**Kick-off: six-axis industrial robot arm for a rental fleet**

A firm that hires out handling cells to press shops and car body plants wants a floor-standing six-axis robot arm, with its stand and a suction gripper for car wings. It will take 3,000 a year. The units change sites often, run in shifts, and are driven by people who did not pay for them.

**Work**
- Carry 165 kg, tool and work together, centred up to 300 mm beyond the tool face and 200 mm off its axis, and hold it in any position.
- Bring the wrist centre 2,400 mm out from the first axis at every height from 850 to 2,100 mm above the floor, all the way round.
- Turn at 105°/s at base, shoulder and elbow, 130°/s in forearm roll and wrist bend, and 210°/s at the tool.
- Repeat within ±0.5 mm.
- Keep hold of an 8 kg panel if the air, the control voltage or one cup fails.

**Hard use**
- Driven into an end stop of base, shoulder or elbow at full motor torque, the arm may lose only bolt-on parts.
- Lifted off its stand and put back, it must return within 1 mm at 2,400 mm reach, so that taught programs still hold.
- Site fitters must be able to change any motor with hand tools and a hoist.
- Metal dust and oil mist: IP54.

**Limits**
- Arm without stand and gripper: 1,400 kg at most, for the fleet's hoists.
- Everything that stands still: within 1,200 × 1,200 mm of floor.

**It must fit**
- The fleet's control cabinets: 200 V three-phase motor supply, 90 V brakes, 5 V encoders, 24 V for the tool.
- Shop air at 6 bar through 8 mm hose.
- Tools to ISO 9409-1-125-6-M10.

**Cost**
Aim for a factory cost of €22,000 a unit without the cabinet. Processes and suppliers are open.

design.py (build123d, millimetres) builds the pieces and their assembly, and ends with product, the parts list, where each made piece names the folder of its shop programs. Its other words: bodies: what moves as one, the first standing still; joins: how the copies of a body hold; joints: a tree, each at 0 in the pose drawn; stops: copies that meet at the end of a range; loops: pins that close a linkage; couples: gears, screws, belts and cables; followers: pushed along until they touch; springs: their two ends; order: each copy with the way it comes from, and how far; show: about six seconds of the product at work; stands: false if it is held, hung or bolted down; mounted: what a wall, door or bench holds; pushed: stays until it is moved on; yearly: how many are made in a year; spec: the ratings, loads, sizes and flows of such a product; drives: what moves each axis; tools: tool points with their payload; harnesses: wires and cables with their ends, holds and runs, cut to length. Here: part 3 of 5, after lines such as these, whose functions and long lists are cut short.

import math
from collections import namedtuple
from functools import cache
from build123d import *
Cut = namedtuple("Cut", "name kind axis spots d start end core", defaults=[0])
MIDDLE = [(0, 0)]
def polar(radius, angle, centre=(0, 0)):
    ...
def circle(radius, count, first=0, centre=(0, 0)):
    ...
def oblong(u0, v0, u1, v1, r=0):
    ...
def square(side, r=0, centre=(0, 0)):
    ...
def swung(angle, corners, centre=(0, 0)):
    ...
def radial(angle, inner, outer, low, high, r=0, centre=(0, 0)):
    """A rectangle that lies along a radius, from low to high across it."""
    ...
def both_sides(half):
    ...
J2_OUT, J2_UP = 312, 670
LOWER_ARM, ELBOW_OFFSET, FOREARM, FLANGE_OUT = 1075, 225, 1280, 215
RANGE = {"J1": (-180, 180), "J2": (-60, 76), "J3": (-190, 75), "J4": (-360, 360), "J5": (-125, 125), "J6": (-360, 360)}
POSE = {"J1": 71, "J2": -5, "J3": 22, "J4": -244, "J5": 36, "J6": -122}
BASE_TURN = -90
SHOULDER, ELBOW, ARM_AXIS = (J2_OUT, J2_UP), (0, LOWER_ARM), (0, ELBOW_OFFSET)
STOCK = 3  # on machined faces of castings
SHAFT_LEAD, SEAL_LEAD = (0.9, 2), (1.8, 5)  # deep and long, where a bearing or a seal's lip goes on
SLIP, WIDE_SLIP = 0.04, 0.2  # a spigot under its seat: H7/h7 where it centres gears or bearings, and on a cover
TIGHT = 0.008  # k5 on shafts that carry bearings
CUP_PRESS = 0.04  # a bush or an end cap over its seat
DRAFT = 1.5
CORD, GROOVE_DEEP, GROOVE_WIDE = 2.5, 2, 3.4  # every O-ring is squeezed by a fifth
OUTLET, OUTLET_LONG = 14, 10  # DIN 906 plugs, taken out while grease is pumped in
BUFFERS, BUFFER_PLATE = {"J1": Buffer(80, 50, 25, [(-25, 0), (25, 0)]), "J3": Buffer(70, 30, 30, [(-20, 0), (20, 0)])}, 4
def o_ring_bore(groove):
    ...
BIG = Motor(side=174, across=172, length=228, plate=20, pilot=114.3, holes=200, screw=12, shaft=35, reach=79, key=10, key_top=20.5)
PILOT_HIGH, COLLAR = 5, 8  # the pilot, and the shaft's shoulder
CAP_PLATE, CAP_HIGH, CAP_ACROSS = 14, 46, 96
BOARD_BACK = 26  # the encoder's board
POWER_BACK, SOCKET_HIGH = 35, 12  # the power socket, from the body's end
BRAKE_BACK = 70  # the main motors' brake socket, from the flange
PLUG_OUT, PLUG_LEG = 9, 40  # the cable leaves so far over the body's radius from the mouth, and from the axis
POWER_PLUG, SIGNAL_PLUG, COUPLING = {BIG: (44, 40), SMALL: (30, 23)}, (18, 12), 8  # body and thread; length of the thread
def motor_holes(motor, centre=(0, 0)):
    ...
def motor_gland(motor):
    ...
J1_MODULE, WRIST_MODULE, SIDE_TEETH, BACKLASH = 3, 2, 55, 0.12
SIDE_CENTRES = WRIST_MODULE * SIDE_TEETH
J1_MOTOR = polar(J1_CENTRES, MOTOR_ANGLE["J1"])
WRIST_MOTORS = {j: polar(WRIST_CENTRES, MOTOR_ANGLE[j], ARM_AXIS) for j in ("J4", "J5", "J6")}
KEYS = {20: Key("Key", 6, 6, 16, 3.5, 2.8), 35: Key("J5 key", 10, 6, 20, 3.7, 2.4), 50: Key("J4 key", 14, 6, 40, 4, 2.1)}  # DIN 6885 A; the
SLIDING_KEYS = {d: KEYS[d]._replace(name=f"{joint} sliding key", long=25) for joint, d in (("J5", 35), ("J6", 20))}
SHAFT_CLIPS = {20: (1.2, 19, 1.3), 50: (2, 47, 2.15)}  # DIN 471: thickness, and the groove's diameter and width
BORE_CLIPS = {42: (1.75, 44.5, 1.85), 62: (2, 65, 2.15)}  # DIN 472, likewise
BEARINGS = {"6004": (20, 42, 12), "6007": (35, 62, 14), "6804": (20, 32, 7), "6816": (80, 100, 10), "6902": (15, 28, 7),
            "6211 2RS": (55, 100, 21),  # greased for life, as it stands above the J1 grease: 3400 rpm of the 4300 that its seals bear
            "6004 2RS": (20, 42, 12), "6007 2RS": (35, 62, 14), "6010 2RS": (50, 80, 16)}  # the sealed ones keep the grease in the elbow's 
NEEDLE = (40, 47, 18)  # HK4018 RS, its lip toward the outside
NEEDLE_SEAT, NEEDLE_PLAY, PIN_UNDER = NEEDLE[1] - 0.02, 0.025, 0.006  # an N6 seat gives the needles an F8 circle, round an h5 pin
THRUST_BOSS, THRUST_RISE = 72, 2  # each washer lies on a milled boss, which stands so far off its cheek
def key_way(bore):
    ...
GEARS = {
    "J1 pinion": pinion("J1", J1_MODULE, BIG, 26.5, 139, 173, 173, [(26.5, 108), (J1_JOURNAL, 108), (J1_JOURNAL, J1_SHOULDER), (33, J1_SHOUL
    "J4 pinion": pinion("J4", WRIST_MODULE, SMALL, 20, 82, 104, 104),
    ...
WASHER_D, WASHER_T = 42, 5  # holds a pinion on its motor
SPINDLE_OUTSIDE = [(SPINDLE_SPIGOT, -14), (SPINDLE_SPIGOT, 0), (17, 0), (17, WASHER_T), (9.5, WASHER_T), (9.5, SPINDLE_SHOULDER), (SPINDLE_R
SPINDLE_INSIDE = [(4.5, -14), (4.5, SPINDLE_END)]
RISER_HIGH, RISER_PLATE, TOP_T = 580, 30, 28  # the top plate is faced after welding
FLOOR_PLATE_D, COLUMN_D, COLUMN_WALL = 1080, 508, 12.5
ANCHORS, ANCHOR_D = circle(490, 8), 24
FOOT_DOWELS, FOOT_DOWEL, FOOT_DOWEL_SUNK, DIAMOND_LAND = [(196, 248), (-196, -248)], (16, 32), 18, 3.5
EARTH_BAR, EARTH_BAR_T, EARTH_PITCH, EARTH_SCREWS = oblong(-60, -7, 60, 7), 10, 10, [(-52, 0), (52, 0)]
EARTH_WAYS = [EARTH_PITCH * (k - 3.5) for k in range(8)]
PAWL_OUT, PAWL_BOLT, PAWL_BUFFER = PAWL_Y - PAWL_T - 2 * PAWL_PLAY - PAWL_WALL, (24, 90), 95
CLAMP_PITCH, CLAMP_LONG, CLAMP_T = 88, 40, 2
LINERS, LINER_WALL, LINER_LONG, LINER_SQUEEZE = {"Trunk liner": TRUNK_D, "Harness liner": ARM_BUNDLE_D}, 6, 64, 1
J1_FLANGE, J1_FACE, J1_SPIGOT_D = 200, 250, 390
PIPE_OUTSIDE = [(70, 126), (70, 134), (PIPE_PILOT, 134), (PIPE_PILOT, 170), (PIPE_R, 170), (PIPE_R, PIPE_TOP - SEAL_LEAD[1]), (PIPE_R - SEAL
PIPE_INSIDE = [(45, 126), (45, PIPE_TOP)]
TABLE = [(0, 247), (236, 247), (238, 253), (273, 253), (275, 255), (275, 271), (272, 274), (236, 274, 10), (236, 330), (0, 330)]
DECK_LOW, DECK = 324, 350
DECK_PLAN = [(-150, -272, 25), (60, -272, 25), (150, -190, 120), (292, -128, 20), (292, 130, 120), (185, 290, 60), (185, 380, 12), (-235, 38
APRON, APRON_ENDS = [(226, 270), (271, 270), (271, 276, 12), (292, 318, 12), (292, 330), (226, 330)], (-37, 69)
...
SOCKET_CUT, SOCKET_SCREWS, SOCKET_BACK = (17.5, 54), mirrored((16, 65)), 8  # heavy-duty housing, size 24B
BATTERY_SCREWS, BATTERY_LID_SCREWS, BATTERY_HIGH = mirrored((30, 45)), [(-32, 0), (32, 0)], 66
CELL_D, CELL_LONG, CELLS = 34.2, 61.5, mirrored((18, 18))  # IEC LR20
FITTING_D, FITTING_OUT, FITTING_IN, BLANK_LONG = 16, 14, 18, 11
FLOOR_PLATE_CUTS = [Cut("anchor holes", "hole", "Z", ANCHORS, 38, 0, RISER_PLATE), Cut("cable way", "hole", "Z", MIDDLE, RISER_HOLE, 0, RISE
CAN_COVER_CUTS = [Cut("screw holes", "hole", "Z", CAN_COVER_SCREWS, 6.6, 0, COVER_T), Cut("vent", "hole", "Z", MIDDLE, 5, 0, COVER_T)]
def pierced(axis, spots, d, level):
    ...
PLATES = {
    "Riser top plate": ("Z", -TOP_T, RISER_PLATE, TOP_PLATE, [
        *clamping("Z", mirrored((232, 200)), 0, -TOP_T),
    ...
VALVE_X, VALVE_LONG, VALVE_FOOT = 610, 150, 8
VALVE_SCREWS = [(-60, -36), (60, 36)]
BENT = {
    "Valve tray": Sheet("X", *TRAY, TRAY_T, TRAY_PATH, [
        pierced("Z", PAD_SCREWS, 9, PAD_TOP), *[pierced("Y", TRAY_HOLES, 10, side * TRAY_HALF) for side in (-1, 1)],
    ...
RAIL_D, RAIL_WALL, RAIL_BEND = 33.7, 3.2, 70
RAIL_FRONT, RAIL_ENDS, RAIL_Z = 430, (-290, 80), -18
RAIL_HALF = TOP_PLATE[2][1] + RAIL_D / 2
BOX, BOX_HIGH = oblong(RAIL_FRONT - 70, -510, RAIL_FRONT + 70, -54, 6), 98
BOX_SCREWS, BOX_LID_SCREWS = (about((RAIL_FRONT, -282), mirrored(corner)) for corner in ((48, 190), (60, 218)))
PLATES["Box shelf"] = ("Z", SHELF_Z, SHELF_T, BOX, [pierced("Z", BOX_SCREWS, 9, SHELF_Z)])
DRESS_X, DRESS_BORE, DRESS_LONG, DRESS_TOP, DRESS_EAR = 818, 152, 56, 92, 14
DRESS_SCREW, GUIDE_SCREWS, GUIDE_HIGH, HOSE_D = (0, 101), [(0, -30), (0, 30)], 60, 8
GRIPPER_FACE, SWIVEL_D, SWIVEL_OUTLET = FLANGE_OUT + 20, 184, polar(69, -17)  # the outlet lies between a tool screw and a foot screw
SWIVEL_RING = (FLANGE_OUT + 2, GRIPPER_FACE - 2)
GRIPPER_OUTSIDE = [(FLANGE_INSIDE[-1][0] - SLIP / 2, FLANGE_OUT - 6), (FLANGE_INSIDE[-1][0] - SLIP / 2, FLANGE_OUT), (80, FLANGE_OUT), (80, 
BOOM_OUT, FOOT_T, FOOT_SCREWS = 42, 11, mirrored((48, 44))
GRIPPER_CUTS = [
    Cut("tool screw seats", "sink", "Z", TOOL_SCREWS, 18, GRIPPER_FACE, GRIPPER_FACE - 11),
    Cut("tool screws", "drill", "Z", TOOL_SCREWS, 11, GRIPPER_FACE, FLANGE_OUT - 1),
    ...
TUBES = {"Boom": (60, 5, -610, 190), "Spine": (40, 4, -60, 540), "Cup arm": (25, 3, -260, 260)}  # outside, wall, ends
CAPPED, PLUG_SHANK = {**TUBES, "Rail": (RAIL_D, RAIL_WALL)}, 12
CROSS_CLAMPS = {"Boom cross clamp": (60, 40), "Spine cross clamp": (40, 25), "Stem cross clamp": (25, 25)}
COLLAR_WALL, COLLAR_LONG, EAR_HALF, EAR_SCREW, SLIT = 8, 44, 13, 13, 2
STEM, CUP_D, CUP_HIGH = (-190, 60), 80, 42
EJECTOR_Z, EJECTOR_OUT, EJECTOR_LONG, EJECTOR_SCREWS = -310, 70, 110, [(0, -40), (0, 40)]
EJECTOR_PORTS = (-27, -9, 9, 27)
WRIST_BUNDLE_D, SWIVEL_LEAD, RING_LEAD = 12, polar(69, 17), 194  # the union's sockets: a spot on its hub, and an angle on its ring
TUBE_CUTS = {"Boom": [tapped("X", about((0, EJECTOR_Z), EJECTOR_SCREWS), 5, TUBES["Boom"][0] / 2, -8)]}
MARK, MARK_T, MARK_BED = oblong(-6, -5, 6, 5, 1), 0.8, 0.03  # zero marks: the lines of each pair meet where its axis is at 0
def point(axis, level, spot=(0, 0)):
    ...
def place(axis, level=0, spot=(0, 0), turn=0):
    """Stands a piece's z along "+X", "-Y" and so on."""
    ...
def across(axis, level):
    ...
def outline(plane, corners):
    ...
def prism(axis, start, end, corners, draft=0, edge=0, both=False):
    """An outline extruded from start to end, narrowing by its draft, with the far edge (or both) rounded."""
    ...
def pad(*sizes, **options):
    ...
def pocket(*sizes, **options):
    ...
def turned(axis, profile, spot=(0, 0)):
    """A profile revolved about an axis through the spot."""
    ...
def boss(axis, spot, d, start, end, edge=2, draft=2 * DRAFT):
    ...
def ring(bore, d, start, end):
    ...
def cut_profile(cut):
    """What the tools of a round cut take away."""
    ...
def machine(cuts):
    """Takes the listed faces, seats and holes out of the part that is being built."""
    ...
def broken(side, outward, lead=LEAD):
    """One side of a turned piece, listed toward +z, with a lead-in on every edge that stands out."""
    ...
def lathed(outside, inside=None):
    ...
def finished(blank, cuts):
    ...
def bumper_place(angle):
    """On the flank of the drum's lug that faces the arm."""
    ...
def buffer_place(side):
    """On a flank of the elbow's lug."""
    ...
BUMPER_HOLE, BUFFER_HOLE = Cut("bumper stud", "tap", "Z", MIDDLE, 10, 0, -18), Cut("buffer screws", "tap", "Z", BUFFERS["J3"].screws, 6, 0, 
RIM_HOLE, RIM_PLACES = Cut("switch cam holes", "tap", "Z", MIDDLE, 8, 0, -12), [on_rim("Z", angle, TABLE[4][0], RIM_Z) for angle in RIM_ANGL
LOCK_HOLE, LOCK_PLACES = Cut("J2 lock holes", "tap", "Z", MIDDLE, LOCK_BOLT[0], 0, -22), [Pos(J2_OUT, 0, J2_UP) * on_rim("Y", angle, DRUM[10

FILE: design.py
@cache
def cast_turret():
    outer, inner = BALANCER_Y + CHEEK_OUT, BALANCER_Y - CHEEK_OUT
    with BuildPart() as plinth:
        pad("Y", -124, 110, PLINTH)
        pocket("X", 0, 500, PLINTH_FLANK)
        pocket("Y", -130, -46, [(60, 352), *PLINTH_POCKET[1:4], (60, 600)])
        pocket("Y", -28, 120, PLINTH_POCKET)
        for x in PLINTH_RIBS:
            pad("X", x - 8, x + 8, [(-40, 340), (-160, 340), (-160, 352), (-120, 440), (-120, 560), (-40, 560)])
        for angle, back in zip(BUMPER_ANGLES, (-1, 1)):
            lug = [polar(215, angle, SHOULDER), (*polar(296, angle, SHOULDER), 4), (*polar(296, angle + back * 5, SHOULDER), 8), polar(222, angle + back * 34, SHOULDER)]
            pad("Y", BUMPER_Y - 34, BUMPER_Y + 34, lug, edge=3, both=True)
        add(turned("Y", ring(0, 440, -140, 70), SHOULDER), mode=Mode.SUBTRACT)
    with BuildPart() as apron:
        add(turned("Z", APRON))
        for plan in (DECK_PLAN, [(0, 0), *[polar(500, angle) for angle in (APRON_ENDS[0], sum(APRON_ENDS) / 2, APRON_ENDS[1])]]):
            add(prism("Z", J1_FACE, DECK, plan), mode=Mode.INTERSECT)
        add([Rot(0, 0, angle) * prism("X", 300, 240, APRON_POCKET, edge=9) for angle in APRON_POCKETS], mode=Mode.SUBTRACT)
    with BuildPart() as turret:
        add(turned("Z", TABLE))
        pad("Z", DECK_LOW, DECK, DECK_PLAN, edge=5)
        add(apron.part)
        for angle in TABLE_RIBS:
            pad("Z", 270, DECK_LOW + 6, radial(angle, 230, 268, -7, 7, 4))
        for level in DOG_Z[::2]:
            pad("Z", DOG_Z[1], level, DOG, DRAFT)
        boss("Z", (0, 0), 140, DECK - 2, DECK + 8, 0, 20)
        add(turned("Z", PEDESTAL, J1_MOTOR))
        pad("Z", 440, J1_MOTOR_Z + STOCK, square(BIG.side + 2, 16, J1_MOTOR))
        add(plinth.part)
        add(turned("Y", DRUM, SHOULDER))
        pad("Y", BALANCER_Y + CHEEK_IN + THRUST_RISE, GUARD_Y, OUTER_CHEEK)
        pad("Y", outer - 5, outer + 1, oblong(-155, 505, -60, 555, 10))
        pad("Y", outer - 5, outer + 1, oblong(-70, 434, -40, 484, 10))
        for (x, low), (_, high) in (CHEEK_PADS[:2], CHEEK_PADS[2:]):
            pad("Y", outer - 5, outer + 1, oblong(x - 13, low - 13, x + 13, high + 13, 7))
        for x in EDGE_PADS:
            pad("Z", DECK_LOW, DECK, oblong(x - 33, EDGE_Y, x + 33, EDGE_Y + 24, 3))
        for spot in LOCK_BOSSES:
            boss("Z", spot, 44, J2_UP + 215, LOCK_TOP)
        pad("Y", BALANCER_Y - CHEEK_IN - THRUST_RISE, inner + 3, INNER_CHEEK)
        for side in (-1, 1):
            boss("Y", TRUNNION, THRUST_BOSS, BALANCER_Y + side * (CHEEK_IN + 5), BALANCER_Y + side * (CHEEK_IN - STOCK), 1)
        pad("X", -228, -210, CHEEK_WALL)
        pad("X", 36, 58, CHEEK_GUSSET)
        for x in DECK_RIBS:
            pad("X", x - 10, x + 10, DECK_RIB)
        pocket("Y", inner, inner + 30, CHEEK_WINDOW)
        boss("Y", TRUNNION, CAP_D - 2, outer - 10, outer + STOCK, 1)
        boss("Y", TRUNNION, CAP_D - 2, inner + 10, inner - STOCK, 1)
        add(turned("Z", GEAR_ROOM), mode=Mode.SUBTRACT)
        add(turned("Z", PINION_ROOM, J1_MOTOR), mode=Mode.SUBTRACT)
    return turret.part


def make_turret():
    with BuildPart() as turret:
        add(cast_turret())
        machine(TURRET_CUTS)
        add([bumper_place(angle) * turned("Z", cut_profile(BUMPER_HOLE)) for angle in BUMPER_ANGLES], mode=Mode.SUBTRACT)
        add([spot * turned("Z", cut_profile(RIM_HOLE)) for spot in RIM_PLACES], mode=Mode.SUBTRACT)
        add([spot * turned("Z", cut_profile(LOCK_HOLE)) for spot in LOCK_PLACES], mode=Mode.SUBTRACT)
    return turret.part


def even(rows, count=24):
    """Rows at even steps, on curves that pass through the given ones and never overshoot them."""
    rates = [[(v - u) / (b[0] - a[0]) for u, v in zip(a, b)] for a, b in zip(rows, rows[1:])]
    slopes = [rates[0], *([2 * p * q / (p + q) if p * q > 0 else 0 for p, q in zip(a, b)] for a, b in zip(rates, rates[1:])), rates[-1]]
    for i in range(count):
        z = rows[0][0] + (rows[-1][0] - rows[0][0]) * i / (count - 1)
        k = sum(row[0] < z for row in rows[1:-1])
        h = rows[k + 1][0] - rows[k][0]
        t = (z - rows[k][0]) / h
        yield [(1 + 2 * t) * (1 - t) ** 2 * a + t * (1 - t) ** 2 * h * p + t * t * (3 - 2 * t) * b + t * t * (t - 1) * h * q
               for a, b, p, q in zip(rows[k], rows[k + 1], slopes[k], slopes[k + 1])]


def beam(rows, ruled=False):
    """The lower arm's beam, lofted through sections that are widest at the parting."""
    sections = []
    for z, rear, front, inner, outer, r_in, r_out in rows if ruled else even(rows):
        middle = max(ARM_PARTING, inner + r_in + 2)
        a, b = (h * math.tan(math.radians(2 * DRAFT)) for h in (middle - inner, outer - middle))
        sections.append(outline(across("Z", z), [(front, middle), (front - b, outer, r_out), (rear + b, outer, r_out), (rear, middle), (rear + a, inner, r_in), (front - a, inner, r_in)]))
    with BuildPart() as body:
        loft(sections, ruled=ruled)
    return body.part


def screw_pocket(inner, outer, floor):
    """One of the three pockets between a disc's spokes, about +x."""
    high = 100
    lean = high * math.tan(math.radians(DRAFT))
    apex = ((SPOKE / 2 - lean) / math.sin(math.radians(60)), 0)
    with BuildPart() as room:
        add(turned("Y", [(inner, floor), (outer, floor), (outer + lean, floor + high), (inner - lean, floor + high)]))
        add(prism("Y", floor + high, floor, [apex, polar(300, -60, apex), (300, 0), polar(300, 60, apex)], DRAFT), mode=Mode.INTERSECT)
        fillet(room.edges().filter_by_position(Axis.Y, floor + 1, floor + high - 1), 14)
        fillet(room.faces().sort_by(Axis.Y)[0].edges(), 5)
    return room.part


@cache
def arm_room():
    with BuildPart() as room:
        add(beam(ARM_ROOM, ruled=True))
        add(turned("Y", ring(0, 344, 0, 400)), mode=Mode.SUBTRACT)
        add(turned("Y", ring(0, 304, 0, 400), ELBOW), mode=Mode.SUBTRACT)
        for spot in CORE_HOLES:
            add(turned("Y", ring(0, CORE_HOLE_D, 250, TRACK_Y + 1), spot))
    return room.part


@cache
def cast_lower_arm():
    with BuildPart() as slot:
        pad("Y", *CLEVIS_CORE, [(-320, -150), (-120, -150), (-150, 60), (-165, 200), (-320, 200)])
        add(turned("Y", ring(0, 374, 100, 300)), mode=Mode.SUBTRACT)
        pad("Y", *CLEVIS_CORE, EYE_ROOM)
        drilled("Y", [PIN], CLEVIS_BOSS, CLEVIS_CORE[0], CLEVIS_GAP[0] + STOCK)
    with BuildPart() as arm:
        add(beam(ARM_ROWS))
        add(turned("Y", J2_DISC))
        add(turned("Y", J3_DISC, ELBOW))
        for face in (CLEVIS_IN, CLEVIS_OUT - 6):
            pad("Y", ARM_PARTING, face, CLEVIS, DRAFT, edge=6)
        boss("Y", PIN, CAP_D - 6, CLEVIS_OUT - 20, CLEVIS_OUT + STOCK, 1)
        for angle, half, reach, y in LUGS:
            pad("Y", y, BUMPER_Y - 30, radial(angle, 235, reach, -half, half, 9), DRAFT, edge=4, both=True)
            pad("Y", y + 10, 72, radial(angle, 195, reach - 8, 4 - half, half - 4, 8), DRAFT, edge=4, both=True)
        for side, angle in zip((1, -1), J3_LUGS):
            face = BUFFERS["J3"].t - 1
            pad("Y", ARM_PARTING, J3_STOP_Y[0], radial(angle, *J3_LUG, *sorted((side * face, side * (face + J3_LUG_T))), 5, ELBOW), DRAFT, edge=2)
        pad("Y", ARM_PARTING, J3_RIB_Y, radial(sum(J3_LUGS) / 2 + 180, BUFFER_R - 22, BUFFER_R, -75, 75, 5, ELBOW), DRAFT, edge=2)
        pad("Y", 240, TRACK_Y, oblong(TRACK_X - 58, TRACK[0], TRACK_X + 58, TRACK[1], 12), 2 * DRAFT, edge=3)
        for side in (-1, 1):
            pad("Y", 270, COVER_Y + STOCK, oblong(TRACK_X + side * 62 - 12, COVER[0][1], TRACK_X + side * 62 + 12, COVER[2][1], 8), DRAFT)
        for x, z, y in ARM_BOSSES:
            boss("Y", (x, z), 28, ARM_PARTING, y, draft=DRAFT)
        for (x, low, y), (_, high, _) in (ARM_BOSSES[:2], ARM_BOSSES[2:4]):
            pad("Y", 262, y - 6, oblong(x - 8, low, x + 8, high), 2 * DRAFT, edge=3)
        for spot in INNER_BOSSES:
            boss("Y", spot, 26, INNER_BOSS_Y + 10, INNER_BOSS_Y, 1)
        add(arm_room(), mode=Mode.SUBTRACT)
        add(slot.part, mode=Mode.SUBTRACT)
        add(turned("Y", J2_DISH), mode=Mode.SUBTRACT)
        add(turned("Y", J3_DISH, ELBOW), mode=Mode.SUBTRACT)
        for spot, (mouth, floor) in GREASE_ROOMS.items():
            add(turned("Y", [(0, mouth), (55, mouth), (53, mouth + 32, 8), (34, mouth + 34, 8), (32, floor, 8), (0, floor)], spot), mode=Mode.SUBTRACT)
        add([Rot(0, 120 * k, 0) * screw_pocket(*J2_POCKET, J2_FLOOR + 2) for k in range(3)], mode=Mode.SUBTRACT)
        add([Pos(0, 0, LOWER_ARM) * Rot(0, 120 * k - 30, 0) * screw_pocket(*J3_POCKET, J3_FLOOR + 2) for k in range(3)], mode=Mode.SUBTRACT)
    return arm.part


def make_lower_arm():
    return finished(cast_lower_arm(), LOWER_ARM_CUTS)


@cache
def cast_elbow_housing():
    with BuildPart() as housing:
        pad("Y", -ELBOW_HALF, ELBOW_HALF, GEARBOX, edge=10, both=True)
        pad("X", MOTOR_FACE - STOCK, MOTOR_FACE + 18, MOTOR_PLATE, edge=3)
        boss("X", ARM_AXIS, 260, 215, FOREARM_START + STOCK, 1)
        pad("Y", 70, J3_STOP_Y[0] - 4, ELBOW_WEB, edge=3)
        pad("Y", 116, J3_STOP_Y[1] + STOCK, swung(J3_STOP_ANGLE, J3_STOP))
        pocket("X", MOTOR_FACE + MOTOR_WALL, 228, GEARBOX_ROOM)
        boss("X", WRIST_MOTORS["J4"], 42, 232, SPINDLE_BEARING_X - 1, 1)
        pocket("Y", -122, 44, [(123, -120, 8), (234, -76, 8), (234, 82, 8), (123, 82, 8)])
        pocket("Y", 40, 122, [(172, -96, 8), (234, -74, 8), (234, 80, 8), (172, 80, 8)])
        pocket("Y", 64, 120, [(174, 60), (212, 60), (212, 158, 8), (125, 158, 8), (125, 124, 8)])
        pocket("X", 230, 250, ELBOW_WINDOW)
        pocket("X", MOTOR_FACE, 130, ELBOW_CABLE_WAY)
        add(turned("Y", ring(0, 300, J3_MOTOR_Y + 10, 160)), mode=Mode.SUBTRACT)
        add(turned("Y", ELBOW_DRUM))
        for angle in ELBOW_EARS:
            pad("Y", 118, 136, radial(angle, 165, EAR_R + 13, -14, 14, 12))
        pad("Y", J3_MOTOR_Y + 6, J3_MOTOR_Y - STOCK, square(168, 12))
        add(turned("Y", ring(0, 108, 40, 90)), mode=Mode.SUBTRACT)
        add(turned("X", ring(0, 152, 210, 270), ARM_AXIS), mode=Mode.SUBTRACT)
        for spot in WRIST_MOTORS.values():
            add(turned("X", ring(0, 102, 90, 130), spot), mode=Mode.SUBTRACT)
    return housing.part

def make_elbow_housing():
    with BuildPart() as housing:
        add(cast_elbow_housing())
        machine(ELBOW_CUTS)
        add([buffer_place(side) * turned("Z", cut_profile(BUFFER_HOLE), spot) for side in (-1, 1) for spot in BUFFER_HOLE.spots], mode=Mode.SUBTRACT)
    return housing.part


@cache
def cast_forearm():
    with BuildPart() as forearm:
        for x in FOREARM_PADS:
            pad("Z", 55, PAD_TOP, oblong(x - 17, -37, x + 17, 37, 15), 2 * DRAFT, edge=2)
        add(turned("X", ring(0, 146, FOREARM_START, J4_FACE)), mode=Mode.SUBTRACT)
        add(turned("X", FOREARM_PROFILE))
    return forearm.part


def make_forearm():
    return finished(cast_forearm(), FOREARM_CUTS)


@cache
def cast_wrist_body():
    with BuildPart() as wrist:
        add(turned("X", NECK))
        drilled("Y", [polar(SIDE_CENTRES, side * RANGE["J5"][1]) for side in (-1, 1)], 2 * (BULGE_R + RAW_GAP), -60, 60)  # room for the fork's bulge
        add(turned("Y", BARREL))
        for side in (-1, 1):
            pad("Z", side * 40, side * (STOP_Z + STOCK), oblong(-190, -25, -131, 25, 6), 2 * DRAFT)
        add(turned("Y", BARREL_ROOM), mode=Mode.SUBTRACT)
        add(turned("X", NECK_ROOM), mode=Mode.SUBTRACT)
    return wrist.part


def make_wrist_body():
    return finished(cast_wrist_body(), WRIST_CUTS)


@cache
def cast_tilting_housing():
    with BuildPart() as housing:
        pad("Y", CASE_OUT + STOCK, CASE_IN, GEAR_CASE, edge=6)
        pad("Y", J5_OUTPUT, CASE_IN + 10, FRONT_PLATE)
        pad("Y", J5_OUTPUT - STOCK, -100, PLATE_FOOT)
        pad("Y", CASE_IN + 5, -38, BULGE, edge=13)
        add(turned("Y", [(0, 37), (29, 37, 2), (31, FORK_SLEEVE[0]), *[(FORK_SPIGOT / 2 + STOCK, y) for y in (FORK_SLEEVE[0], CASE_IN + 5)], (0, CASE_IN + 5)]))
        pocket("Y", CASE_OUT + 5, CASE_FLOOR, GEAR_CASE_ROOM, edge=3)
        for side in (-1, 1):
            boss("Y", (SIDE_CENTRES / 2, side * 62), 18, CASE_FLOOR - 1, CASE_OUT + STOCK, 0, DRAFT)
        add(turned("Y", MITRE_ROOM, SIDE_SHAFTS[1]), mode=Mode.SUBTRACT)
        pocket("X", SIDE_CENTRES, J6_FLANGE, BULGE_ROOM)
    return housing.part


def make_tilting_housing():
    return finished(cast_tilting_housing(), TILT_CUTS)


def cast_side_plate():
    return prism("Y", J5_OUTPUT + STOCK, PLATE_OUT, SIDE_PLATE, DRAFT, edge=3)


def make_side_plate():
    return finished(cast_side_plate(), SIDE_PLATE_CUTS)


def cast_gear_cover():
    with BuildPart() as cover:
        pad("Y", CASE_OUT - STOCK, GEAR_COVER_OUT + 2, GEAR_CASE, 2, edge=7)
        pocket("Y", CASE_OUT - STOCK - 1, CASE_OUT + 6, oblong(-58, -57, SIDE_CENTRES + 58, 57, 55), 2 * DRAFT, edge=3)
    return cover.part


def make_gear_cover():
    return finished(cast_gear_cover(), GEAR_COVER_CUTS)


@cache
def cast_balancer_can():
    with BuildPart() as can:
        pad("X", CAN_MOUTH + STOCK, CAN_MOUTH - 38, CAN_FLANGE, edge=6)
        for side in (-1, 1):
            boss("Y", (0, 0), 84, side * 110, side * (CAN_BOSS + STOCK))
        boss("Z", (-110, 0), 26, -130, -162)
        add(turned("X", ring(0, 272, -150, 400)), mode=Mode.SUBTRACT)
        add(turned("X", CAN))
        boss("X", (0, 0), CAN_COVER_D + 8, CAN_END + 10, CAN_END)
    return can.part


def make_balancer_can():
    return finished(cast_balancer_can(), CAN_CUTS)


def cast_balancer_lid():
    with BuildPart() as lid:
        pad("X", CAN_MOUTH - STOCK, LID_FACE + 2, CAN_FLANGE, DRAFT, edge=4)
        add(turned("X", LID_HUB))
    return lid.part


def make_balancer_lid():
    return finished(cast_balancer_lid(), LID_CUTS)


# ================================================================ turned and milled pieces
def make_piston():
    return finished(lathed(PISTON_OUTSIDE, PISTON_INSIDE), PISTON_CUTS)


def make_balancer_rod():
    return finished(turned("X", ring(0, ROD_D, ROD_END, ROD_START)), ROD_CUTS)


def cast_rod_eye():
    with BuildPart() as eye:
        for side in (-1, 1):
            pad("Y", 0, side * (EYE_WIDE / 2 + STOCK), EYE, DRAFT, edge=2)
    return eye.part


def make_rod_eye():
    return finished(cast_rod_eye(), EYE_CUTS)


def make_spring(name):
    d, wire, _ = SPRINGS[name]
    return turned("Z", ring(d - 2 * wire, d, 0, SPRING_FITTED))


def pin_outside(name):
    shoulder, step = CLEVIS_GAP[1] - CLEVIS_OUT, (PIN_D + PIN_STEP) / 2
    shank = [(PIN_D / 2, shoulder), (step, shoulder), (step, 0)] if name == "Balancer pin" else [(PIN_D / 2, 0)]
    return [(PIN_D / 2, -PINS[name]), *shank, (CAP_D / 2, 0), (CAP_D / 2, CAP_T)]


def make_pin(name):
    """A pivot pin in one with its black cap."""
    return finished(lathed(pin_outside(name)), PIN_CUTS[name])


def make_cable_pipe():
    return finished(lathed(PIPE_OUTSIDE, PIPE_INSIDE), PIPE_CUTS)


def make_fork_sleeve():
    return lathed(SLEEVE_OUTSIDE, SLEEVE_INSIDE)


def make_wrist_adapter():
    return finished(lathed(ADAPTER_OUTSIDE, ADAPTER_INSIDE), ADAPTER_CUTS)


def make_tool_flange():
    return finished(lathed(FLANGE_OUTSIDE, FLANGE_INSIDE), FLANGE_CUTS)


def sleeve_sides(bore, d, length):
    return [(d / 2, 0), (d / 2, length)], [(bore / 2, 0), (bore / 2, length)]


def make_spacer(name):
    return lathed(*sleeve_sides(*SPACERS[name]))


def make_pinion_washer():
    return lathed(*sleeve_sides(9, WASHER_D, WASHER_T))


def make_pinion_spindle():
    return lathed(SPINDLE_OUTSIDE, SPINDLE_INSIDE)


def involute_teeth(module, teeth):
    """The outline of a 20 degree spur gear, with a tooth on +x."""
    pitch = module * teeth / 2
    base, tip, root = pitch * math.cos(math.radians(20)), pitch + module, pitch - 1.25 * module

    def roll(r):
        return math.tan(math.acos(base / r)) - math.acos(base / r)

    foot = max(base, root)
    radii = [foot + (tip - foot) * k / 4 for k in range(5)]
    flank = [(r, math.degrees((math.pi * module / 2 - BACKLASH) / 2 / pitch + roll(pitch) - roll(r))) for r in radii]
    step = 360 / teeth
    with BuildLine() as tooth:
        for side in (-1, 1):
            Spline([polar(r, side * half) for r, half in flank])
            if foot > root:
                Line(polar(root, side * flank[0][1]), polar(foot, side * flank[0][1]))
        ThreePointArc(polar(tip, -flank[-1][1]), (tip + 0.3, 0), polar(tip, flank[-1][1]))
        ThreePointArc(polar(root, flank[0][1]), polar(root, step / 2), polar(root, step - flank[0][1]))
    with BuildSketch() as sketch:
        make_face([edge.rotate(Axis.Z, step * k) for k in range(teeth) for edge in tooth.edges()])
    return sketch.sketch


def keyway(wide, top, start, end):
    pocket("Z", start - 1, end + 1, oblong(0, -wide / 2, top, wide / 2))


def make_gear(name):
    gear = GEARS[name]
    start, end = gear.inside[0][1], gear.inside[-1][1]
    with BuildPart() as blank:
        add(lathed(gear.outside, gear.inside))
        extrude(Pos(0, 0, start - 1) * involute_teeth(gear.module, gear.teeth), end - start + 2, dir=(0, 0, 1), mode=Mode.INTERSECT)
        if gear.key:
            keyway(*gear.key, start, end)
        machine(GEAR_CUTS.get(name, []))
    return blank.part


def key_block(d, middle, sizes=KEYS):
    """A parallel key as it lies in a shaft along z, on the +x side."""
    size = sizes[d]
    with BuildPart() as key:
        with BuildSketch(across("X", d / 2 - size.seat)):
            with Locations((0, middle)):
                SlotOverall(size.long, size.wide, rotation=90)
        extrude(amount=size.high)
    return key.part


def make_key(d, sizes=KEYS):
    return key_block(d, 0, sizes)


def key_seats(shaft):
    return [(middle, KEYS) for middle in shaft.keys] + [(shaft.slide, SLIDING_KEYS)] * bool(shaft.slide)


def inward(shaft):
    """The way from a shaft's bearing stop toward its middle."""
    return math.copysign(1, shaft.start + shaft.end - 2 * shaft.stop)


def shaft_outside(name):
    shaft = SHAFTS[name]
    r, (deep, long), (front_deep, front_long) = (shaft.d + TIGHT) / 2, SHAFT_LEAD, SEAL_LEAD if name == "J4 shaft" else SHAFT_LEAD
    stop = []
    if shaft.stop:
        d, wide = (SHAFT_COLLAR, SIDE_GAP) if name == "Side shaft" else SHAFT_CLIPS[shaft.d][1:]
        low, high = sorted((shaft.stop, shaft.stop + inward(shaft) * wide))
        land = [(d / 2, low), (d / 2, high)]
        stop = [(r, low), *(broken(land, 1) if d > shaft.d else land), (r, high)]
    return [(r - deep, shaft.start), (r, shaft.start + long), *stop, (r, shaft.end - front_long), (r - front_deep, shaft.end)]


def make_shaft(name):
    shaft = SHAFTS[name]
    with BuildPart() as piece:
        add(turned("Z", [(shaft.bore / 2, shaft.start), *shaft_outside(name), (shaft.bore / 2, shaft.end)]))
        add([key_block(shaft.d, *seat) for seat in key_seats(shaft)], mode=Mode.SUBTRACT)
    return piece.part


def make_j5_stub():
    with BuildPart() as stub:
        add(lathed(J5_STUB_OUTSIDE, J5_STUB_INSIDE))
        add(key_block(35, J5_STUB_KEY), mode=Mode.SUBTRACT)
        keyway(*key_way(35), *J5_SOCKET)
        machine([RUN_OUT])
    return stub.part


def make_j6_coupling():
    with BuildPart() as muff:
        add(lathed(MUFF_OUTSIDE, MUFF_INSIDE))
        keyway(*key_way(20), MUFF_INSIDE[0][1], MUFF_INSIDE[-1][1])
    return muff.part


# ================================================================ plates and sheet metal
def make_floor_plate():
    return finished(turned("Z", ring(0, FLOOR_PLATE_D, 0, RISER_PLATE)), FLOOR_PLATE_CUTS)


def make_balancer_cover():
    return finished(turned("Z", ring(0, CAN_COVER_D, 0, COVER_T)), CAN_COVER_CUTS)


def make_riser_column():
    return turned("Z", ring(COLUMN_D - 2 * COLUMN_WALL, COLUMN_D, RISER_PLATE, RISER_HIGH - TOP_T))


def make_plate(name):
    axis, level, t, corners, cuts = PLATES[name]
    return finished(prism(axis, level, level + t, corners), cuts)


def make_bent(name):
    """A strip bent along its path, with an inside radius of one thickness."""
    sheet = BENT[name]
    path = [Vector(*p) for p in sheet.path]
    ways = [(b - a).normalized() for a, b in zip(path, path[1:])]
    sides = []
    for side in (1, -1):
        corners = []
        for here, before, after in zip(path, [ways[0], *ways], [*ways, ways[-1]]):
            out = Vector(0, 0, side).cross(before + after) * (sheet.t / 2 / (1 + before.dot(after)))
            turn = before.cross(after).Z * side
            corners.append(((here + out).X, (here + out).Y, 0 if abs(turn) < 1e-6 else sheet.t if turn > 0 else 2 * sheet.t))
        sides += corners[::side]
    return finished(prism(sheet.axis, sheet.start, sheet.end, sides), sheet.cuts)


def liner_bore(name):
    r, end = LINERS[name] / 2, LINER_LONG / 2 + 1
    return turned("X", both_sides([(0, end), (r + 4, end), (r, CLAMP_LONG / 2, 60)]))


def make_liner(name):
    """One shell, above the bundle's axis; its ears keep it in the saddle."""
    half, ear = LINERS[name] / 2 + LINER_WALL, CLAMP_LONG / 2
    with BuildPart() as shell:
        pad("X", -ear, ear, [(half, 0), (half, half, CLAMP_T), (-half, half, CLAMP_T), (-half, 0)])
        for side in (-1, 1):
            pad("Z", 0, half, oblong(side * ear, -half - 4, side * LINER_LONG / 2, half + 4, 2))
        add(liner_bore(name), mode=Mode.SUBTRACT)
    return shell.part


def make_rail():
    with BuildPart() as rail:
        with BuildLine(across("Z", RAIL_Z)) as path:
            FilletPolyline((RAIL_ENDS[0], -RAIL_HALF), (RAIL_FRONT, -RAIL_HALF), (RAIL_FRONT, RAIL_HALF), (RAIL_ENDS[1], RAIL_HALF), radius=RAIL_BEND)
        with BuildSketch(across("X", RAIL_ENDS[0])):
            with Locations((-RAIL_HALF, RAIL_Z)):
                Circle(RAIL_D / 2)
                Circle(RAIL_D / 2 - RAIL_WALL, mode=Mode.SUBTRACT)
        sweep(path=path.line)
    return rail.part


def make_tube(name):
    d, wall, start, end = TUBES[name]
    return finished(turned("Z", ring(d - 2 * wall, d, start, end)), TUBE_CUTS.get(name, []))


# ================================================================ bought units
def octagon(flats, corners, r=2):
    cut = flats - corners / math.sqrt(2)
    return both_sides([(flats / 2, flats / 2 - cut, r), (flats / 2 - cut, flats / 2, r), (cut - flats / 2, flats / 2, r), (-flats / 2, flats / 2 - cut, r)])


def power_socket(motor):
    return place("+X", motor.side / 2 + SOCKET_HIGH, (0, POWER_BACK - motor.length))


def brake_socket():
    return place("+X", BIG.side / 2 + 4, (0, -BRAKE_BACK))


def signal_socket(motor):
    return place("+X", motor.side / 2 - 8, (0, -motor.length - CAP_PLATE - 16))


def make_motor_stator(motor):
    with BuildPart() as stator:
        pad("Z", 0, -motor.plate, square(motor.side, 14))
        pad("Z", -motor.plate, -motor.length, octagon(motor.side - 2, motor.across - 2))
        for level in (-motor.plate, 70 - motor.length):
            pad("Z", level, level - (70 if level < -motor.plate else 28), octagon(motor.side, motor.across))
        add(turned("Z", [(0, 0), ((motor.pilot - SLIP) / 2, 0), ((motor.pilot - SLIP) / 2, PILOT_HIGH, 1), (0, PILOT_HIGH)]))
        add(power_socket(motor) * prism("Z", -SOCKET_HIGH - 1, 0, square(POWER_PLUG[motor][0] + 10, 4)))
        add(power_socket(motor) * make_round(POWER_PLUG[motor][1], -1, COUPLING))
        if motor is BIG:
            add(brake_socket() * prism("Z", -6, 0, square(26, 3)))
            add(brake_socket() * make_round(SIGNAL_PLUG[1], -1, COUPLING))
        room = [(0, 10), (motor.shaft / 2 + 4.05, 10), (motor.shaft / 2 + 4.05, -30), (motor.side / 4, -30), (motor.side / 4, 60 - motor.length),
                (12.05, 60 - motor.length), (12.05, 45 - motor.length), (50, 45 - motor.length), (50, -motor.length), (0, -motor.length)]
        add(turned("Z", room), mode=Mode.SUBTRACT)
        machine([motor_gland(motor), Cut("screw holes", "hole", "Z", motor_holes(motor), motor.screw * 1.125, 0, -motor.plate)])
    return stator.part


def make_motor_rotor(motor):
    r, back = motor.shaft / 2, -motor.length
    with BuildPart() as rotor:
        add(turned("Z", [(0, motor.reach), (r - SLIP / 4, motor.reach, 1), (r - SLIP / 4, COLLAR), (r + 4, COLLAR), (r + 4, -30.1), (motor.side / 4 - 1, -30.1),
                         (motor.side / 4 - 1, back + 60.1), (12, back + 60.1), (12, back - 20), (0, back - 20)]))
        pad("X", r - 4, motor.key_top, oblong(SLIP / 2 - motor.key / 2, COLLAR + 3, motor.key / 2 - SLIP / 2, motor.reach - 3, motor.key / 2 - 0.5))
        machine([Cut("shaft end", "hole", "Z", MIDDLE, 8, motor.reach, motor.reach - SHAFT_THREAD)])
    return rotor.part


def make_motor_brake():
    return turned("Z", ring(24.2, 100, 0, 45))


def make_encoder():
    return turned("Z", [(12.1, 0), (38, 0), (38, -BOARD_BACK), (34, -BOARD_BACK), (34, -8), (12.1, -8)])


def make_code_disc():
    return turned("Z", ring(24, 62, -19, -17.5))


def make_encoder_board():
    with BuildPart() as board:
        add(turned("Z", ring(0, 76, -BOARD_BACK - 1.6, -BOARD_BACK)))
        pad("Z", -BOARD_BACK, -20, square(10, 0, (24, 0)))  # read head
        pad("Z", -BOARD_BACK - 1.6, -BOARD_BACK - 3.2, square(16, 0, (-8, 0)))  # counter and serial link
        pad("Z", -BOARD_BACK - 1.6, -BOARD_BACK - 7, oblong(24, -10, 31, 10))  # header
    return board.part


def make_motor_cap(motor):
    back = -motor.length
    with BuildPart() as cap:
        pad("Z", back, back - CAP_PLATE, octagon(motor.side, motor.across, 5), 8)
        pad("Z", back - CAP_PLATE, back - CAP_HIGH, octagon(CAP_ACROSS, CAP_ACROSS + 6, 8), 6, edge=3)
        for spot in circle(CAP_ACROSS / 2 + 5, 4, 45):
            boss("Z", spot, 14, back - CAP_PLATE, back - CAP_HIGH + 12)
        for r, level in ((CAP_ACROSS / 2 + 7, back - CAP_HIGH + 12), (motor.side / 2 - 9, back - CAP_PLATE)):
            for spot in circle(r, 4, 45 if level < back - CAP_PLATE else 22.5):  # the heads of its own screws
                boss("Z", spot, 7, level + 1, level - 3, 0.5)
                pocket("Z", level - 3, level - 1, hexagon(3))
        add(signal_socket(motor) * prism("Z", CAP_ACROSS / 2 - motor.side / 2, 0, oblong(-20, -13, 20, 17, 3)))
        add(signal_socket(motor) * make_round(SIGNAL_PLUG[1], -1, COUPLING))
        add(turned("Z", ring(0, 78, back - 38, back)), mode=Mode.SUBTRACT)
    return cap.part


def make_o_ring(bore):
    with BuildPart() as seal:
        Torus((bore + CORD) / 2, CORD / 2)
    return seal.part


def make_plug(d, thread):
    """An angled plug on its socket's mouth; the cable leaves along +x."""
    with BuildPart() as plug:
        add(turned("Z", [(0, 0), (d / 2 + 2, 0), (d / 2 + 2, 10, 1), (d / 2, 10), (d / 2, PLUG_OUT + d, d / 3), (0, PLUG_OUT + d)]))
        add(turned("X", [(0, 0), (d / 2 - 2, 0), (d / 2 - 2, PLUG_LEG, 3), (0, PLUG_LEG)], (0, PLUG_OUT + d / 2)))
        add(turned("Z", ring(0, thread, 0, COUPLING + 2)), mode=Mode.SUBTRACT)
    return plug.part


def make_reducer_part(name):
    joint, axis, profile, cuts, _ = REDUCER_PARTS[name]
    (bore, d, wide, levels), (lip, seal_d, seal_wide, seal_at) = MAIN_BEARINGS[joint], OUTPUT_SEALS[joint]
    with BuildPart() as part:
        add(turned(axis, profile))
        machine([cut._replace(kind="hole") if cut.kind == "tap" else cut for cut in cuts])
        if name in REDUCER_GLANDS:
            machine([REDUCER_GLANDS[name]])
        if name.endswith("case"):
            add([turned(axis, ring(lip - 1, seal_d, seal_at, seal_at + seal_wide)), *[turned(axis, ring(bore, d, z, z + wide)) for z in levels]], mode=Mode.SUBTRACT)
        elif name.endswith("carrier"):
            add([turned(axis, ring(bore - WIDE_SLIP, d, z - WIDE_SLIP / 2, z + wide + WIDE_SLIP / 2)) for z in levels], mode=Mode.SUBTRACT)
        if name == "J6 reducer case":
            add(prism("X", 100, 200, oblong(-120, -J6_FLATS / 2, 120, J6_FLATS / 2)), mode=Mode.INTERSECT)
        elif name in ("J2 reducer input", "J3 reducer input"):
            keyway(BIG.key, BIG.key_top + 0.3, COLLAR, BIG.reach)
        elif name == "J4 reducer input":
            keyway(*key_way(SHAFTS["J4 shaft"].d), profile[0][1], SHAFTS["J4 shaft"].end)
        elif name in INPUT_KEYS:
            add(key_block(20, INPUT_KEYS[name]), mode=Mode.SUBTRACT)
    return part.part


def make_main_bearing(joint):
    bore, d, wide, _ = MAIN_BEARINGS[joint]
    return lathed(*sleeve_sides(bore, d, wide))


def make_mitre(gear):
    """A straight mitre gear, apex at the origin and hub toward +z, with a tooth on +x."""
    m, pitch = gear.module, gear.module * gear.teeth / 2
    small, slant = 1 - gear.face / (pitch * math.sqrt(2)), math.sqrt(0.5)
    heel = (pitch - 1.25 * m * slant, pitch + 1.25 * m * slant)
    tooth = both_sides([(m, 0.3 * m), (0.5 * m, 0.54 * m), (0, 0.735 * m), (-0.7 * m, 0.9 * m), (-1.5 * m, 0.96 * m)])
    with BuildPart() as one:
        loft([outline(Plane((pitch * f, 0, pitch * f), x_dir=(1, 0, -1), z_dir=(1, 0, 1)), [(u * f, v * f) for u, v in tooth]) for f in (small, 1)])
    with BuildPart() as mitre:
        toe = (heel[0] * gear.inside[0][1] / heel[1], gear.inside[0][1])
        add(turned("Z", [toe, (heel[0] + 0.3, heel[1] + 0.35), (heel[0] - 1, gear.hub[0][1]), *gear.hub, *gear.inside[::-1]]))
        add([Rot(0, 0, 360 * k / gear.teeth) * one.part for k in range(gear.teeth)])
        keyway(*key_way(2 * gear.inside[-1][0]), gear.inside[0][1], gear.inside[-1][1])
    return mitre.part


def make_bearing_ring(size, which):
    bore, d, wide = BEARINGS[size]
    land = bore / 2 + 0.16 * (d - bore) + 0.1 * (which == "outer")
    race = [(land, 0), (land, 0.3 * wide), (land - 0.04 * (d - bore), wide / 2), (land, 0.7 * wide), (land, wide)]
    rim = bore / 2 if which == "inner" else d / 2
    return turned("Z", [(rim, 0), *race, (rim, wide)])


def make_sleeve(bore, d, length):
    return turned("Z", ring(bore + SLIP, d + CUP_PRESS, 0, length))


def make_needle_bearing():
    bore, d, wide = NEEDLE
    return turned("Z", ring(bore + NEEDLE_PLAY, d, 0, wide))


def make_shaft_circlip(d):
    t, groove, _ = SHAFT_CLIPS[d]
    eyes = [(side * 3.8, -groove / 2 - 2.2) for side in (-1, 1)]
    with BuildPart() as circlip:
        add(turned("Z", ring(0, 1.12 * groove + 2, 0, t), (0, 0.6)))
        add([turned("Z", ring(0, 5, 0, t), spot) for spot in eyes])
        drilled("Z", MIDDLE, groove, 0, t)
        pocket("Z", 0, t, oblong(-1.5, -d, 1.5, 0))
        drilled("Z", eyes, 2, 0, t)
    return circlip.part


def make_circlip(d):
    t, groove, _ = BORE_CLIPS[d]
    eyes = [polar(d / 2 - 2, side * 800 / d - 90) for side in (-1, 1)]
    with BuildPart() as circlip:
        add(turned("Z", ring(0, groove, 0, t)))
        drilled("Z", [(0, -0.8)], 0.9 * d, 0, t)
        add([turned("Z", ring(0, 5.4, 0, t), spot) for spot in eyes])
        pocket("Z", 0, t, oblong(-3.6, -d, 3.6, 0))
        drilled("Z", eyes, 2.5, 0, t)
    return circlip.part


def make_washer(bore, d, t):
    return turned("Z", ring(bore, d, 0, t))


def make_lip_seal(bore, d, wide, over=0):
    return turned("Z", [(bore / 2 + 2, 0), ((d + over) / 2, 0), ((d + over) / 2, wide), (d / 2 - 2, wide), (d / 2 - 2, 2), (bore / 2 + 4, 2), (bore / 2 + 3, wide - 2), (bore / 2, wide - 2), (bore / 2, wide - 4)])

@cache
def make_screw(d, length):
    """ISO 4762."""
    head, key = {4: (7, 3), 5: (8.5, 4), 6: (10, 5), 8: (13, 6), 10: (16, 8), 12: (18, 10), 16: (24, 14), 20: (30, 17)}[d]
    with BuildPart() as screw:
        add(turned("Z", [(0, -length), (d / 2 - 0.6, -length), (d / 2, 0.6 - length), (d / 2, 0), (head / 2, 0), (head / 2, 0.9 * d), (head / 2 - 0.09 * d, d), (0, d)]))
        pocket("Z", 0.45 * d, d, circle(key / math.sqrt(3), 6))
    return screw.part


def make_round(d, start, end):
    return lathed([(d / 2, start), (d / 2, end)])


def make_anchor():
    """The part of a floor anchor that stands above the concrete, with washer and nut."""
    with BuildPart() as anchor:
        add(make_round(ANCHOR_D, -RISER_PLATE, 32))
        add(turned("Z", ring(0, 56, 0, 4)))
        pad("Z", 4, 25, circle(36 / math.sqrt(3), 6))
    return anchor.part


def make_bumper(d, t, thread, long):
    return turned("Z", [(0, -long), (thread / 2, -long), (thread / 2, 0), (d / 2, 0), (d / 2, t, t / 4), (0, t)])


def make_buffer(joint):
    long, wide, t, holes = BUFFERS[joint]
    with BuildPart() as buffer:
        pad("Z", BUFFER_PLATE, t, oblong(-long / 2, -wide / 2, long / 2, wide / 2, 3), edge=1)
        drilled("Z", holes, 11, BUFFER_PLATE, t)
    return buffer.part


def make_buffer_plate(joint):
    long, wide, _, holes = BUFFERS[joint]
    return finished(prism("Z", 0, BUFFER_PLATE, oblong(-long / 2, -wide / 2, long / 2, wide / 2, 3)), [pierced("Z", holes, 6.6, 0)])


def make_pawl_bolt():
    d, long = PAWL_BOLT
    with BuildPart() as bolt:
        add(lathed([(10, -27), (10, 0), ((d - SLIP) / 2, 0), ((d - SLIP) / 2, long), (18, long), (18, long + 16)]))
        pocket("Z", long + 8, long + 16, hexagon(12))
    return bolt.part


def make_pull_dowel(d, long):
    with BuildPart() as dowel:
        add(make_round(d, -long, 0))
        drilled("Z", MIDDLE, d / 2, 0, -12)
    return dowel.part


def make_locating_pin(diamond):
    """Its head stands above z = 0; a diamond keeps two lands, on y."""
    r, high = (FOOT_DOWEL[0] - SLIP) / 2, FOOT_DOWEL[1] - FOOT_DOWEL_SUNK
    with BuildPart() as pin:
        add(turned("Z", [(0, -1), (r, -1), (r, high - 4), (r - 1.5, high), (0, high)]))
        if diamond:
            add(prism("Z", -1, high, both_sides([(0.7 * r, 1), (DIAMOND_LAND / 2, r + 0.1), (-DIAMOND_LAND / 2, r + 0.1), (-0.7 * r, 1)])), mode=Mode.INTERSECT)
        add(make_round(FOOT_DOWEL[0], -FOOT_DOWEL_SUNK, 0))
    return pin.part


def make_zero_mark():
    with BuildPart() as mark:
        pad("Z", 0, MARK_T, MARK)
        pocket("Z", MARK_T, MARK_T - 0.3, oblong(-7, -0.25, 7, 0.25))
    return mark.part


def make_grease_nipple():
    with BuildPart() as nipple:
        add(turned("Z", [(0, -5.5), (3, -5.5), (3, 3), (2.45, 4.4), (2.45, 5.8), (3.25, 6.8), (3.25, 7.9), (1.6, 10.5), (0, 10.5)]))
        pad("Z", 0, 3, circle(7 / math.sqrt(3), 6))
    return nipple.part


def make_grease_plug():
    with BuildPart() as plug:
        add(make_round(OUTLET, -OUTLET_LONG, 0))
        pocket("Z", -5, 0, hexagon(7))
    return plug.part


def drilled(axis, spots, d, start, end):
    machine([Cut("holes", "hole", axis, spots, d, start, end)])


def hexagon(flats):
    return circle(flats / math.sqrt(3), 6)


def make_panel_socket(columns, rows):
    u, v = SOCKET_CUT
    with BuildPart() as socket:
        pad("Z", 0, 4, oblong(-22, -v - 16, 22, v + 16, 5))
        pad("Z", 4, 29, oblong(-21.5, -v - 6, 21.5, v + 6, 4))
        pad("Z", 0, -SOCKET_BACK, oblong(0.5 - u, 0.5 - v, u - 0.5, v - 0.5, 3))
        for y in (-28, 28):
            add(turned("X", ring(0, 7, -26, 26), (y, 18)))  # latch pins
        pocket("Z", 29, 12, oblong(-u, -v, u, v, 3))
        drilled("Z", SOCKET_SCREWS, 4.5, 0, 4)
        drilled("Z", [((2 * i + 1 - columns) * (u - 2) / columns, (2 * k + 1 - rows) * (v - 4) / rows) for i in range(columns) for k in range(rows)], 3, 12, 4)
    return socket.part


def make_earth_bar():
    with BuildPart() as bar:
        pad("Z", 0, EARTH_BAR_T, EARTH_BAR)
        drilled("Z", EARTH_SCREWS, 6.6, 0, EARTH_BAR_T)
        drilled("Y", [(x, EARTH_BAR_T / 2) for x in EARTH_WAYS], 5.5, -8, 8)
        for x in EARTH_WAYS:  # the heads of its own screws
            boss("Z", (x, 0), 7, EARTH_BAR_T, EARTH_BAR_T + 4, 0.5)
            pocket("Z", EARTH_BAR_T + 4, EARTH_BAR_T + 2.5, oblong(x - 0.6, -4, x + 0.6, 4))
    return bar.part


def make_battery_box():
    with BuildPart() as box:
        pad("Z", 0, 4, oblong(-39, -50, 39, 50, 6))
        pad("Z", 4, BATTERY_HIGH, square(78, 8))
        drilled("Z", CELLS, CELL_D + 0.4, BATTERY_HIGH, BATTERY_HIGH - CELL_LONG)
        drilled("Z", BATTERY_SCREWS, 4.5, 0, 4)
        drilled("Z", BATTERY_LID_SCREWS, 4, BATTERY_HIGH, BATTERY_HIGH - 12)
    return box.part


def make_battery_lid():
    with BuildPart() as lid:
        pad("Z", BATTERY_HIGH, BATTERY_HIGH + 4, square(78, 8), edge=1.5)
        drilled("Z", BATTERY_LID_SCREWS, 4.5, BATTERY_HIGH, BATTERY_HIGH + 4)
    return lid.part


def make_cell():
    return turned("Z", [(0, 0), (CELL_D / 2, 0, 1), (CELL_D / 2, CELL_LONG - 1.5, 1), (4.5, CELL_LONG - 1.5), (4.5, CELL_LONG), (0, CELL_LONG)])


def make_bulkhead(nose, bore):
    """A fitting or socket that goes through a panel and is held by a nut behind it."""
    with BuildPart() as fitting:
        add(turned("Z", [(bore / 2, -FITTING_IN), (FITTING_D / 2, -FITTING_IN), (FITTING_D / 2, 5), (nose / 2, 5), (nose / 2, FITTING_OUT), (bore / 2, FITTING_OUT)]))
        pad("Z", 0, 5, hexagon(19))
    return fitting.part


def make_blanking_plug():
    with BuildPart() as plug:
        add(turned("Z", [(0, -BLANK_LONG), (FITTING_D / 2, -BLANK_LONG), (FITTING_D / 2, 0), (14, 0), (14, 4, 2), (0, 4)]))
        pocket("Z", 4, 0, hexagon(8))
    return plug.part


def make_lock_nut():
    return finished(prism("Z", 0, 5, hexagon(19)), [Cut("thread", "hole", "Z", MIDDLE, FITTING_D, 0, 5)])


def make_service_box():
    with BuildPart() as box:
        pad("Z", 0, BOX_HIGH, BOX)
        offset(amount=-1.5, openings=box.faces().sort_by(Axis.Z)[-1])
        for spot in BOX_SCREWS:
            boss("Z", spot, 16, 1, 14)
        for spot in BOX_LID_SCREWS:
            pad("Z", BOX_HIGH - 12, BOX_HIGH, square(18, 5, spot))
        drilled("Z", BOX_SCREWS, 8, 0, 14)
        drilled("Z", BOX_LID_SCREWS, 5, BOX_HIGH, BOX_HIGH - 12)
    return box.part


def make_service_box_lid():
    with BuildPart() as lid:
        pad("Z", BOX_HIGH, BOX_HIGH + 2, BOX, edge=1)
        drilled("Z", BOX_LID_SCREWS, 5.5, BOX_HIGH, BOX_HIGH + 2)
    return lid.part


def make_valve():
    half = VALVE_LONG / 2
    with BuildPart() as valve:
        pad("Z", 0, VALVE_FOOT, oblong(-half, -44, half, 44, 4))
        pad("Z", VALVE_FOOT, 52, oblong(-half, -29, half, 29, 3))
        for x in (-48, -16, 16, 48):
            pad("Z", 52, 84, oblong(x - 14, -40, x + 14, 40, 3), edge=2)
            boss("Z", (x, 22), 22, 84, 118)
        drilled("Z", VALVE_SCREWS, 4.5, 0, VALVE_FOOT)
        drilled("X", [(0, 36)], 6, -half, half)
    return valve.part


def make_dress_clamp():
    """One of two like halves, with a plain and a tapped ear."""
    with BuildPart() as half:
        pad("X", -DRESS_LONG / 2, DRESS_LONG / 2, [(v, u, *r) for u, v, *r in both_sides([(SLIT / 2, 112), (DRESS_EAR, 112, 3), (DRESS_EAR, 90, 3), (DRESS_TOP, 90, 50)])])
        drilled("X", MIDDLE, DRESS_BORE, -DRESS_LONG, DRESS_LONG)
        drilled("Z", [DRESS_SCREW], 9, 0, DRESS_EAR)
        drilled("Z", [(0, -DRESS_SCREW[1])], 8, 0, DRESS_EAR)
        drilled("Z", GUIDE_SCREWS, 6, DRESS_TOP, DRESS_TOP - 14)
    return half.part


def make_hose_clamp():
    with BuildPart() as block:
        pad("Z", 0, 10, oblong(-DRESS_LONG / 2, -39, DRESS_LONG / 2, 39, 5))
        pad("Z", 10, GUIDE_HIGH + 25, oblong(-DRESS_LONG / 2, -22, DRESS_LONG / 2, 22, 5), edge=4)
        drilled("X", [(0, GUIDE_HIGH)], WRIST_BUNDLE_D, -DRESS_LONG, DRESS_LONG)
        drilled("Z", GUIDE_SCREWS, 6.6, 0, 10)
    return block.part


def crosswise(first, second):
    """Where a cross clamp's second tube lies."""
    return Pos(0, -(first + second + COLLAR_WALL) / 2, 0) * Rot(0, 90, 0) * Rot(0, 0, 180)


def collar(d, long=COLLAR_LONG):
    with BuildPart() as body:
        add(make_round(d + 2 * COLLAR_WALL, -long / 2, long / 2))
        pad("Z", 1 - long / 2, long / 2 - 1, oblong(-EAR_HALF, 0, EAR_HALF, d / 2 + EAR_SCREW + 10, 3))
    return body.part


def collar_room(d):
    """Bore, slit, and the hole of the screw that draws the slit shut."""
    with BuildPart() as room:
        add(turned("Z", ring(0, d, -60, 60)))
        pad("Z", -60, 60, oblong(-SLIT / 2, 0, SLIT / 2, d / 2 + 30))
        add(turned("X", [(0, -EAR_HALF), (4, -EAR_HALF), (4, 0), (4.5, 0), (4.5, EAR_HALF), (0, EAR_HALF)], (d / 2 + EAR_SCREW, 0)))
    return room.part


def make_cross_clamp(name):
    first, second = CROSS_CLAMPS[name]
    with BuildPart() as clamp:
        add([collar(first), crosswise(first, second) * collar(second)])
        add([collar_room(first), crosswise(first, second) * collar_room(second)], mode=Mode.SUBTRACT)
    return clamp.part


def make_boom_foot_clamp():
    with BuildPart() as clamp:
        add(collar(TUBES["Boom"][0], 100))
        pad("Y", -BOOM_OUT, FOOT_T - BOOM_OUT, oblong(-59, -55, 59, 55, 11))
        add(collar_room(TUBES["Boom"][0]), mode=Mode.SUBTRACT)
        drilled("Y", FOOT_SCREWS, 11, -BOOM_OUT, 0)
    return clamp.part


def make_cup_stem():
    low, high = STEM
    return turned("Z", [(5, low), (12.5, low, 1), (12.5, high - 16, 1), (7, high - 16), (7, high), (3, high), (3, low + 16), (5, low + 16)])


def make_suction_cup():
    r = CUP_D / 2
    return turned("Z", [(2.5, 12), (5, 12), (5, 0), (17, 0), (17, -8), (r - 4, -17), (24, -26), (r, 2 - CUP_HIGH), (r - 1, -CUP_HIGH), (19, -26), (r - 11, -17), (14, -12), (2.5, -12)])


def make_ejector():
    with BuildPart() as ejector:
        pad("Z", -EJECTOR_LONG / 2, EJECTOR_LONG / 2, oblong(22, -40, EJECTOR_OUT, 40, 5))
        pad("X", EJECTOR_OUT, EJECTOR_OUT + 12, square(30, 3), edge=1)  # the vacuum switch
        drilled("Z", MIDDLE, TUBES["Boom"][0], -EJECTOR_LONG, EJECTOR_LONG)
        drilled("X", EJECTOR_SCREWS, 5.5, 0, EJECTOR_OUT)
        drilled("Z", [(52, y) for y in EJECTOR_PORTS], 6, -EJECTOR_LONG / 2, 0)
        drilled("Z", [(52, EJECTOR_PORTS[-1])], 6, EJECTOR_LONG / 2, 0)
        drilled("Y", [(52, 0)], 8, -34, 40)
    return ejector.part


def make_swivel_hub():
    r, middle = GRIPPER_OUTSIDE[-1][0], sum(SWIVEL_RING) / 2
    with BuildPart() as hub:
        add(lathed(GRIPPER_OUTSIDE))
        machine([cut._replace(kind="hole") for cut in GRIPPER_CUTS])
        add(turned("Z", ring(2 * r - 6, 2 * r, middle - 3, middle + 3)), mode=Mode.SUBTRACT)  # the air's way round
        drilled("X", [(SWIVEL_OUTLET[1], middle)], 5, SWIVEL_OUTLET[0], r)
    return hub.part


def make_swivel_ring():
    """The half of the air union that stands still, with its torque arm."""
    y = SWIVEL_STAY[0]
    with BuildPart() as outer:
        add(turned("X", ring(2 * GRIPPER_OUTSIDE[-1][0] + 0.2, SWIVEL_D, *SWIVEL_RING)))
        pad("X", SWIVEL_RING[0], SWIVEL_RING[0] + 5, oblong(85, -12, y + 12, 12, 4))
        add(turned("X", ring(0, 16, CASE_FRONT, SWIVEL_RING[0]), SWIVEL_STAY))
        drilled("X", [SWIVEL_STAY], 6.6, CASE_FRONT, GRIPPER_FACE)
        drilled("Y", [(sum(SWIVEL_RING) / 2, 0)], 6, -SWIVEL_D / 2, 0)
    return outer.part


def make_tube_plug(tube):
    """The cap that closes a tube's end; its shank points to -z."""
    d, wall = CAPPED[tube][:2]
    r = (d + CUP_PRESS) / 2 - wall  # over the ribs as they sit
    return turned("Z", [(0, 0), (r - 2, 0), (r - 2, -PLUG_SHANK), (r, -PLUG_SHANK, 1), (r, 0), (d / 2, 0), (d / 2, 4, 2), (0, 4)])


def make_cable_clip():
    with BuildPart() as clip:
        pad("Z", 0, CLAMP_T, oblong(-7.5, -1, 7.5, CLIP_REACH + 8, 1))
        add(turned("X", ring(CLIP_D, CLIP_D + 2 * CLAMP_T, -7.5, 7.5), (0, CLIP_HIGH)))
        drilled("Z", [(0, CLIP_REACH)], 6.6, 0, CLAMP_T)
    return clip.part


# ================================================================ where each copy stands
BASE = Pos(0, 0, RISER_HIGH) * Rot(0, 0, BASE_TURN)
TURRET = BASE * Rot(0, 0, POSE["J1"])
ARM = TURRET * Pos(J2_OUT, 0, J2_UP) * Rot(0, POSE["J2"], 0)
ARM_END = ARM * Pos(0, 0, LOWER_ARM)
CASING = ARM_END * Rot(0, POSE["J3"], 0)
FORE = CASING * Pos(0, 0, ELBOW_OFFSET)
ROLL = FORE * Rot(POSE["J4"], 0, 0)
WRIST = ROLL * Pos(FOREARM, 0, 0)
TILT = WRIST * Rot(0, POSE["J5"], 0)
FLANGE = TILT * Rot(POSE["J6"], 0, 0)
PULL = point("Y", 0, polar(-PIN[0], 180 - POSE["J2"], SHOULDER)) - point("Y", 0, TRUNNION)
CAN_AT = TURRET * Pos(point("Y", BALANCER_Y, TRUNNION)) * Rot(0, -math.degrees(math.atan2(PULL.Z, PULL.X)), 0)
ROD_AT = CAN_AT * Pos(PULL.length, 0, 0)
SPRING_FITTED = SPRING_SEAT - PULL.length - PISTON_FACE

PLACES, SCREWS, O_RINGS, SEALED = {}, {}, {}, {}


def put(name, body, *places):
    PLACES.setdefault(name, []).extend((body, at) for at in places)


def screw(name, d, length, body, frame, axis, level, spots=MIDDLE):
    """Screws whose heads bear at that level and point along the axis."""
    SCREWS[name] = (d, length)
    put(name, body, *[frame * place(axis, level, spot) for spot in spots])


def last(name):
    return f"{name}-{len(PLACES[name])}"


def o_ring(piece, groove):
    """The ring in a groove of the piece's latest copy."""
    (body, frame), name = PLACES[piece][-1], f"O-ring {o_ring_bore(groove)}"
    put(name, body, frame * place("+-"[groove.start < groove.end] + groove.axis, (groove.start + groove.end) / 2, groove.spots[0]))
    O_RINGS[name], SEALED[last(piece)] = o_ring_bore(groove), last(name)
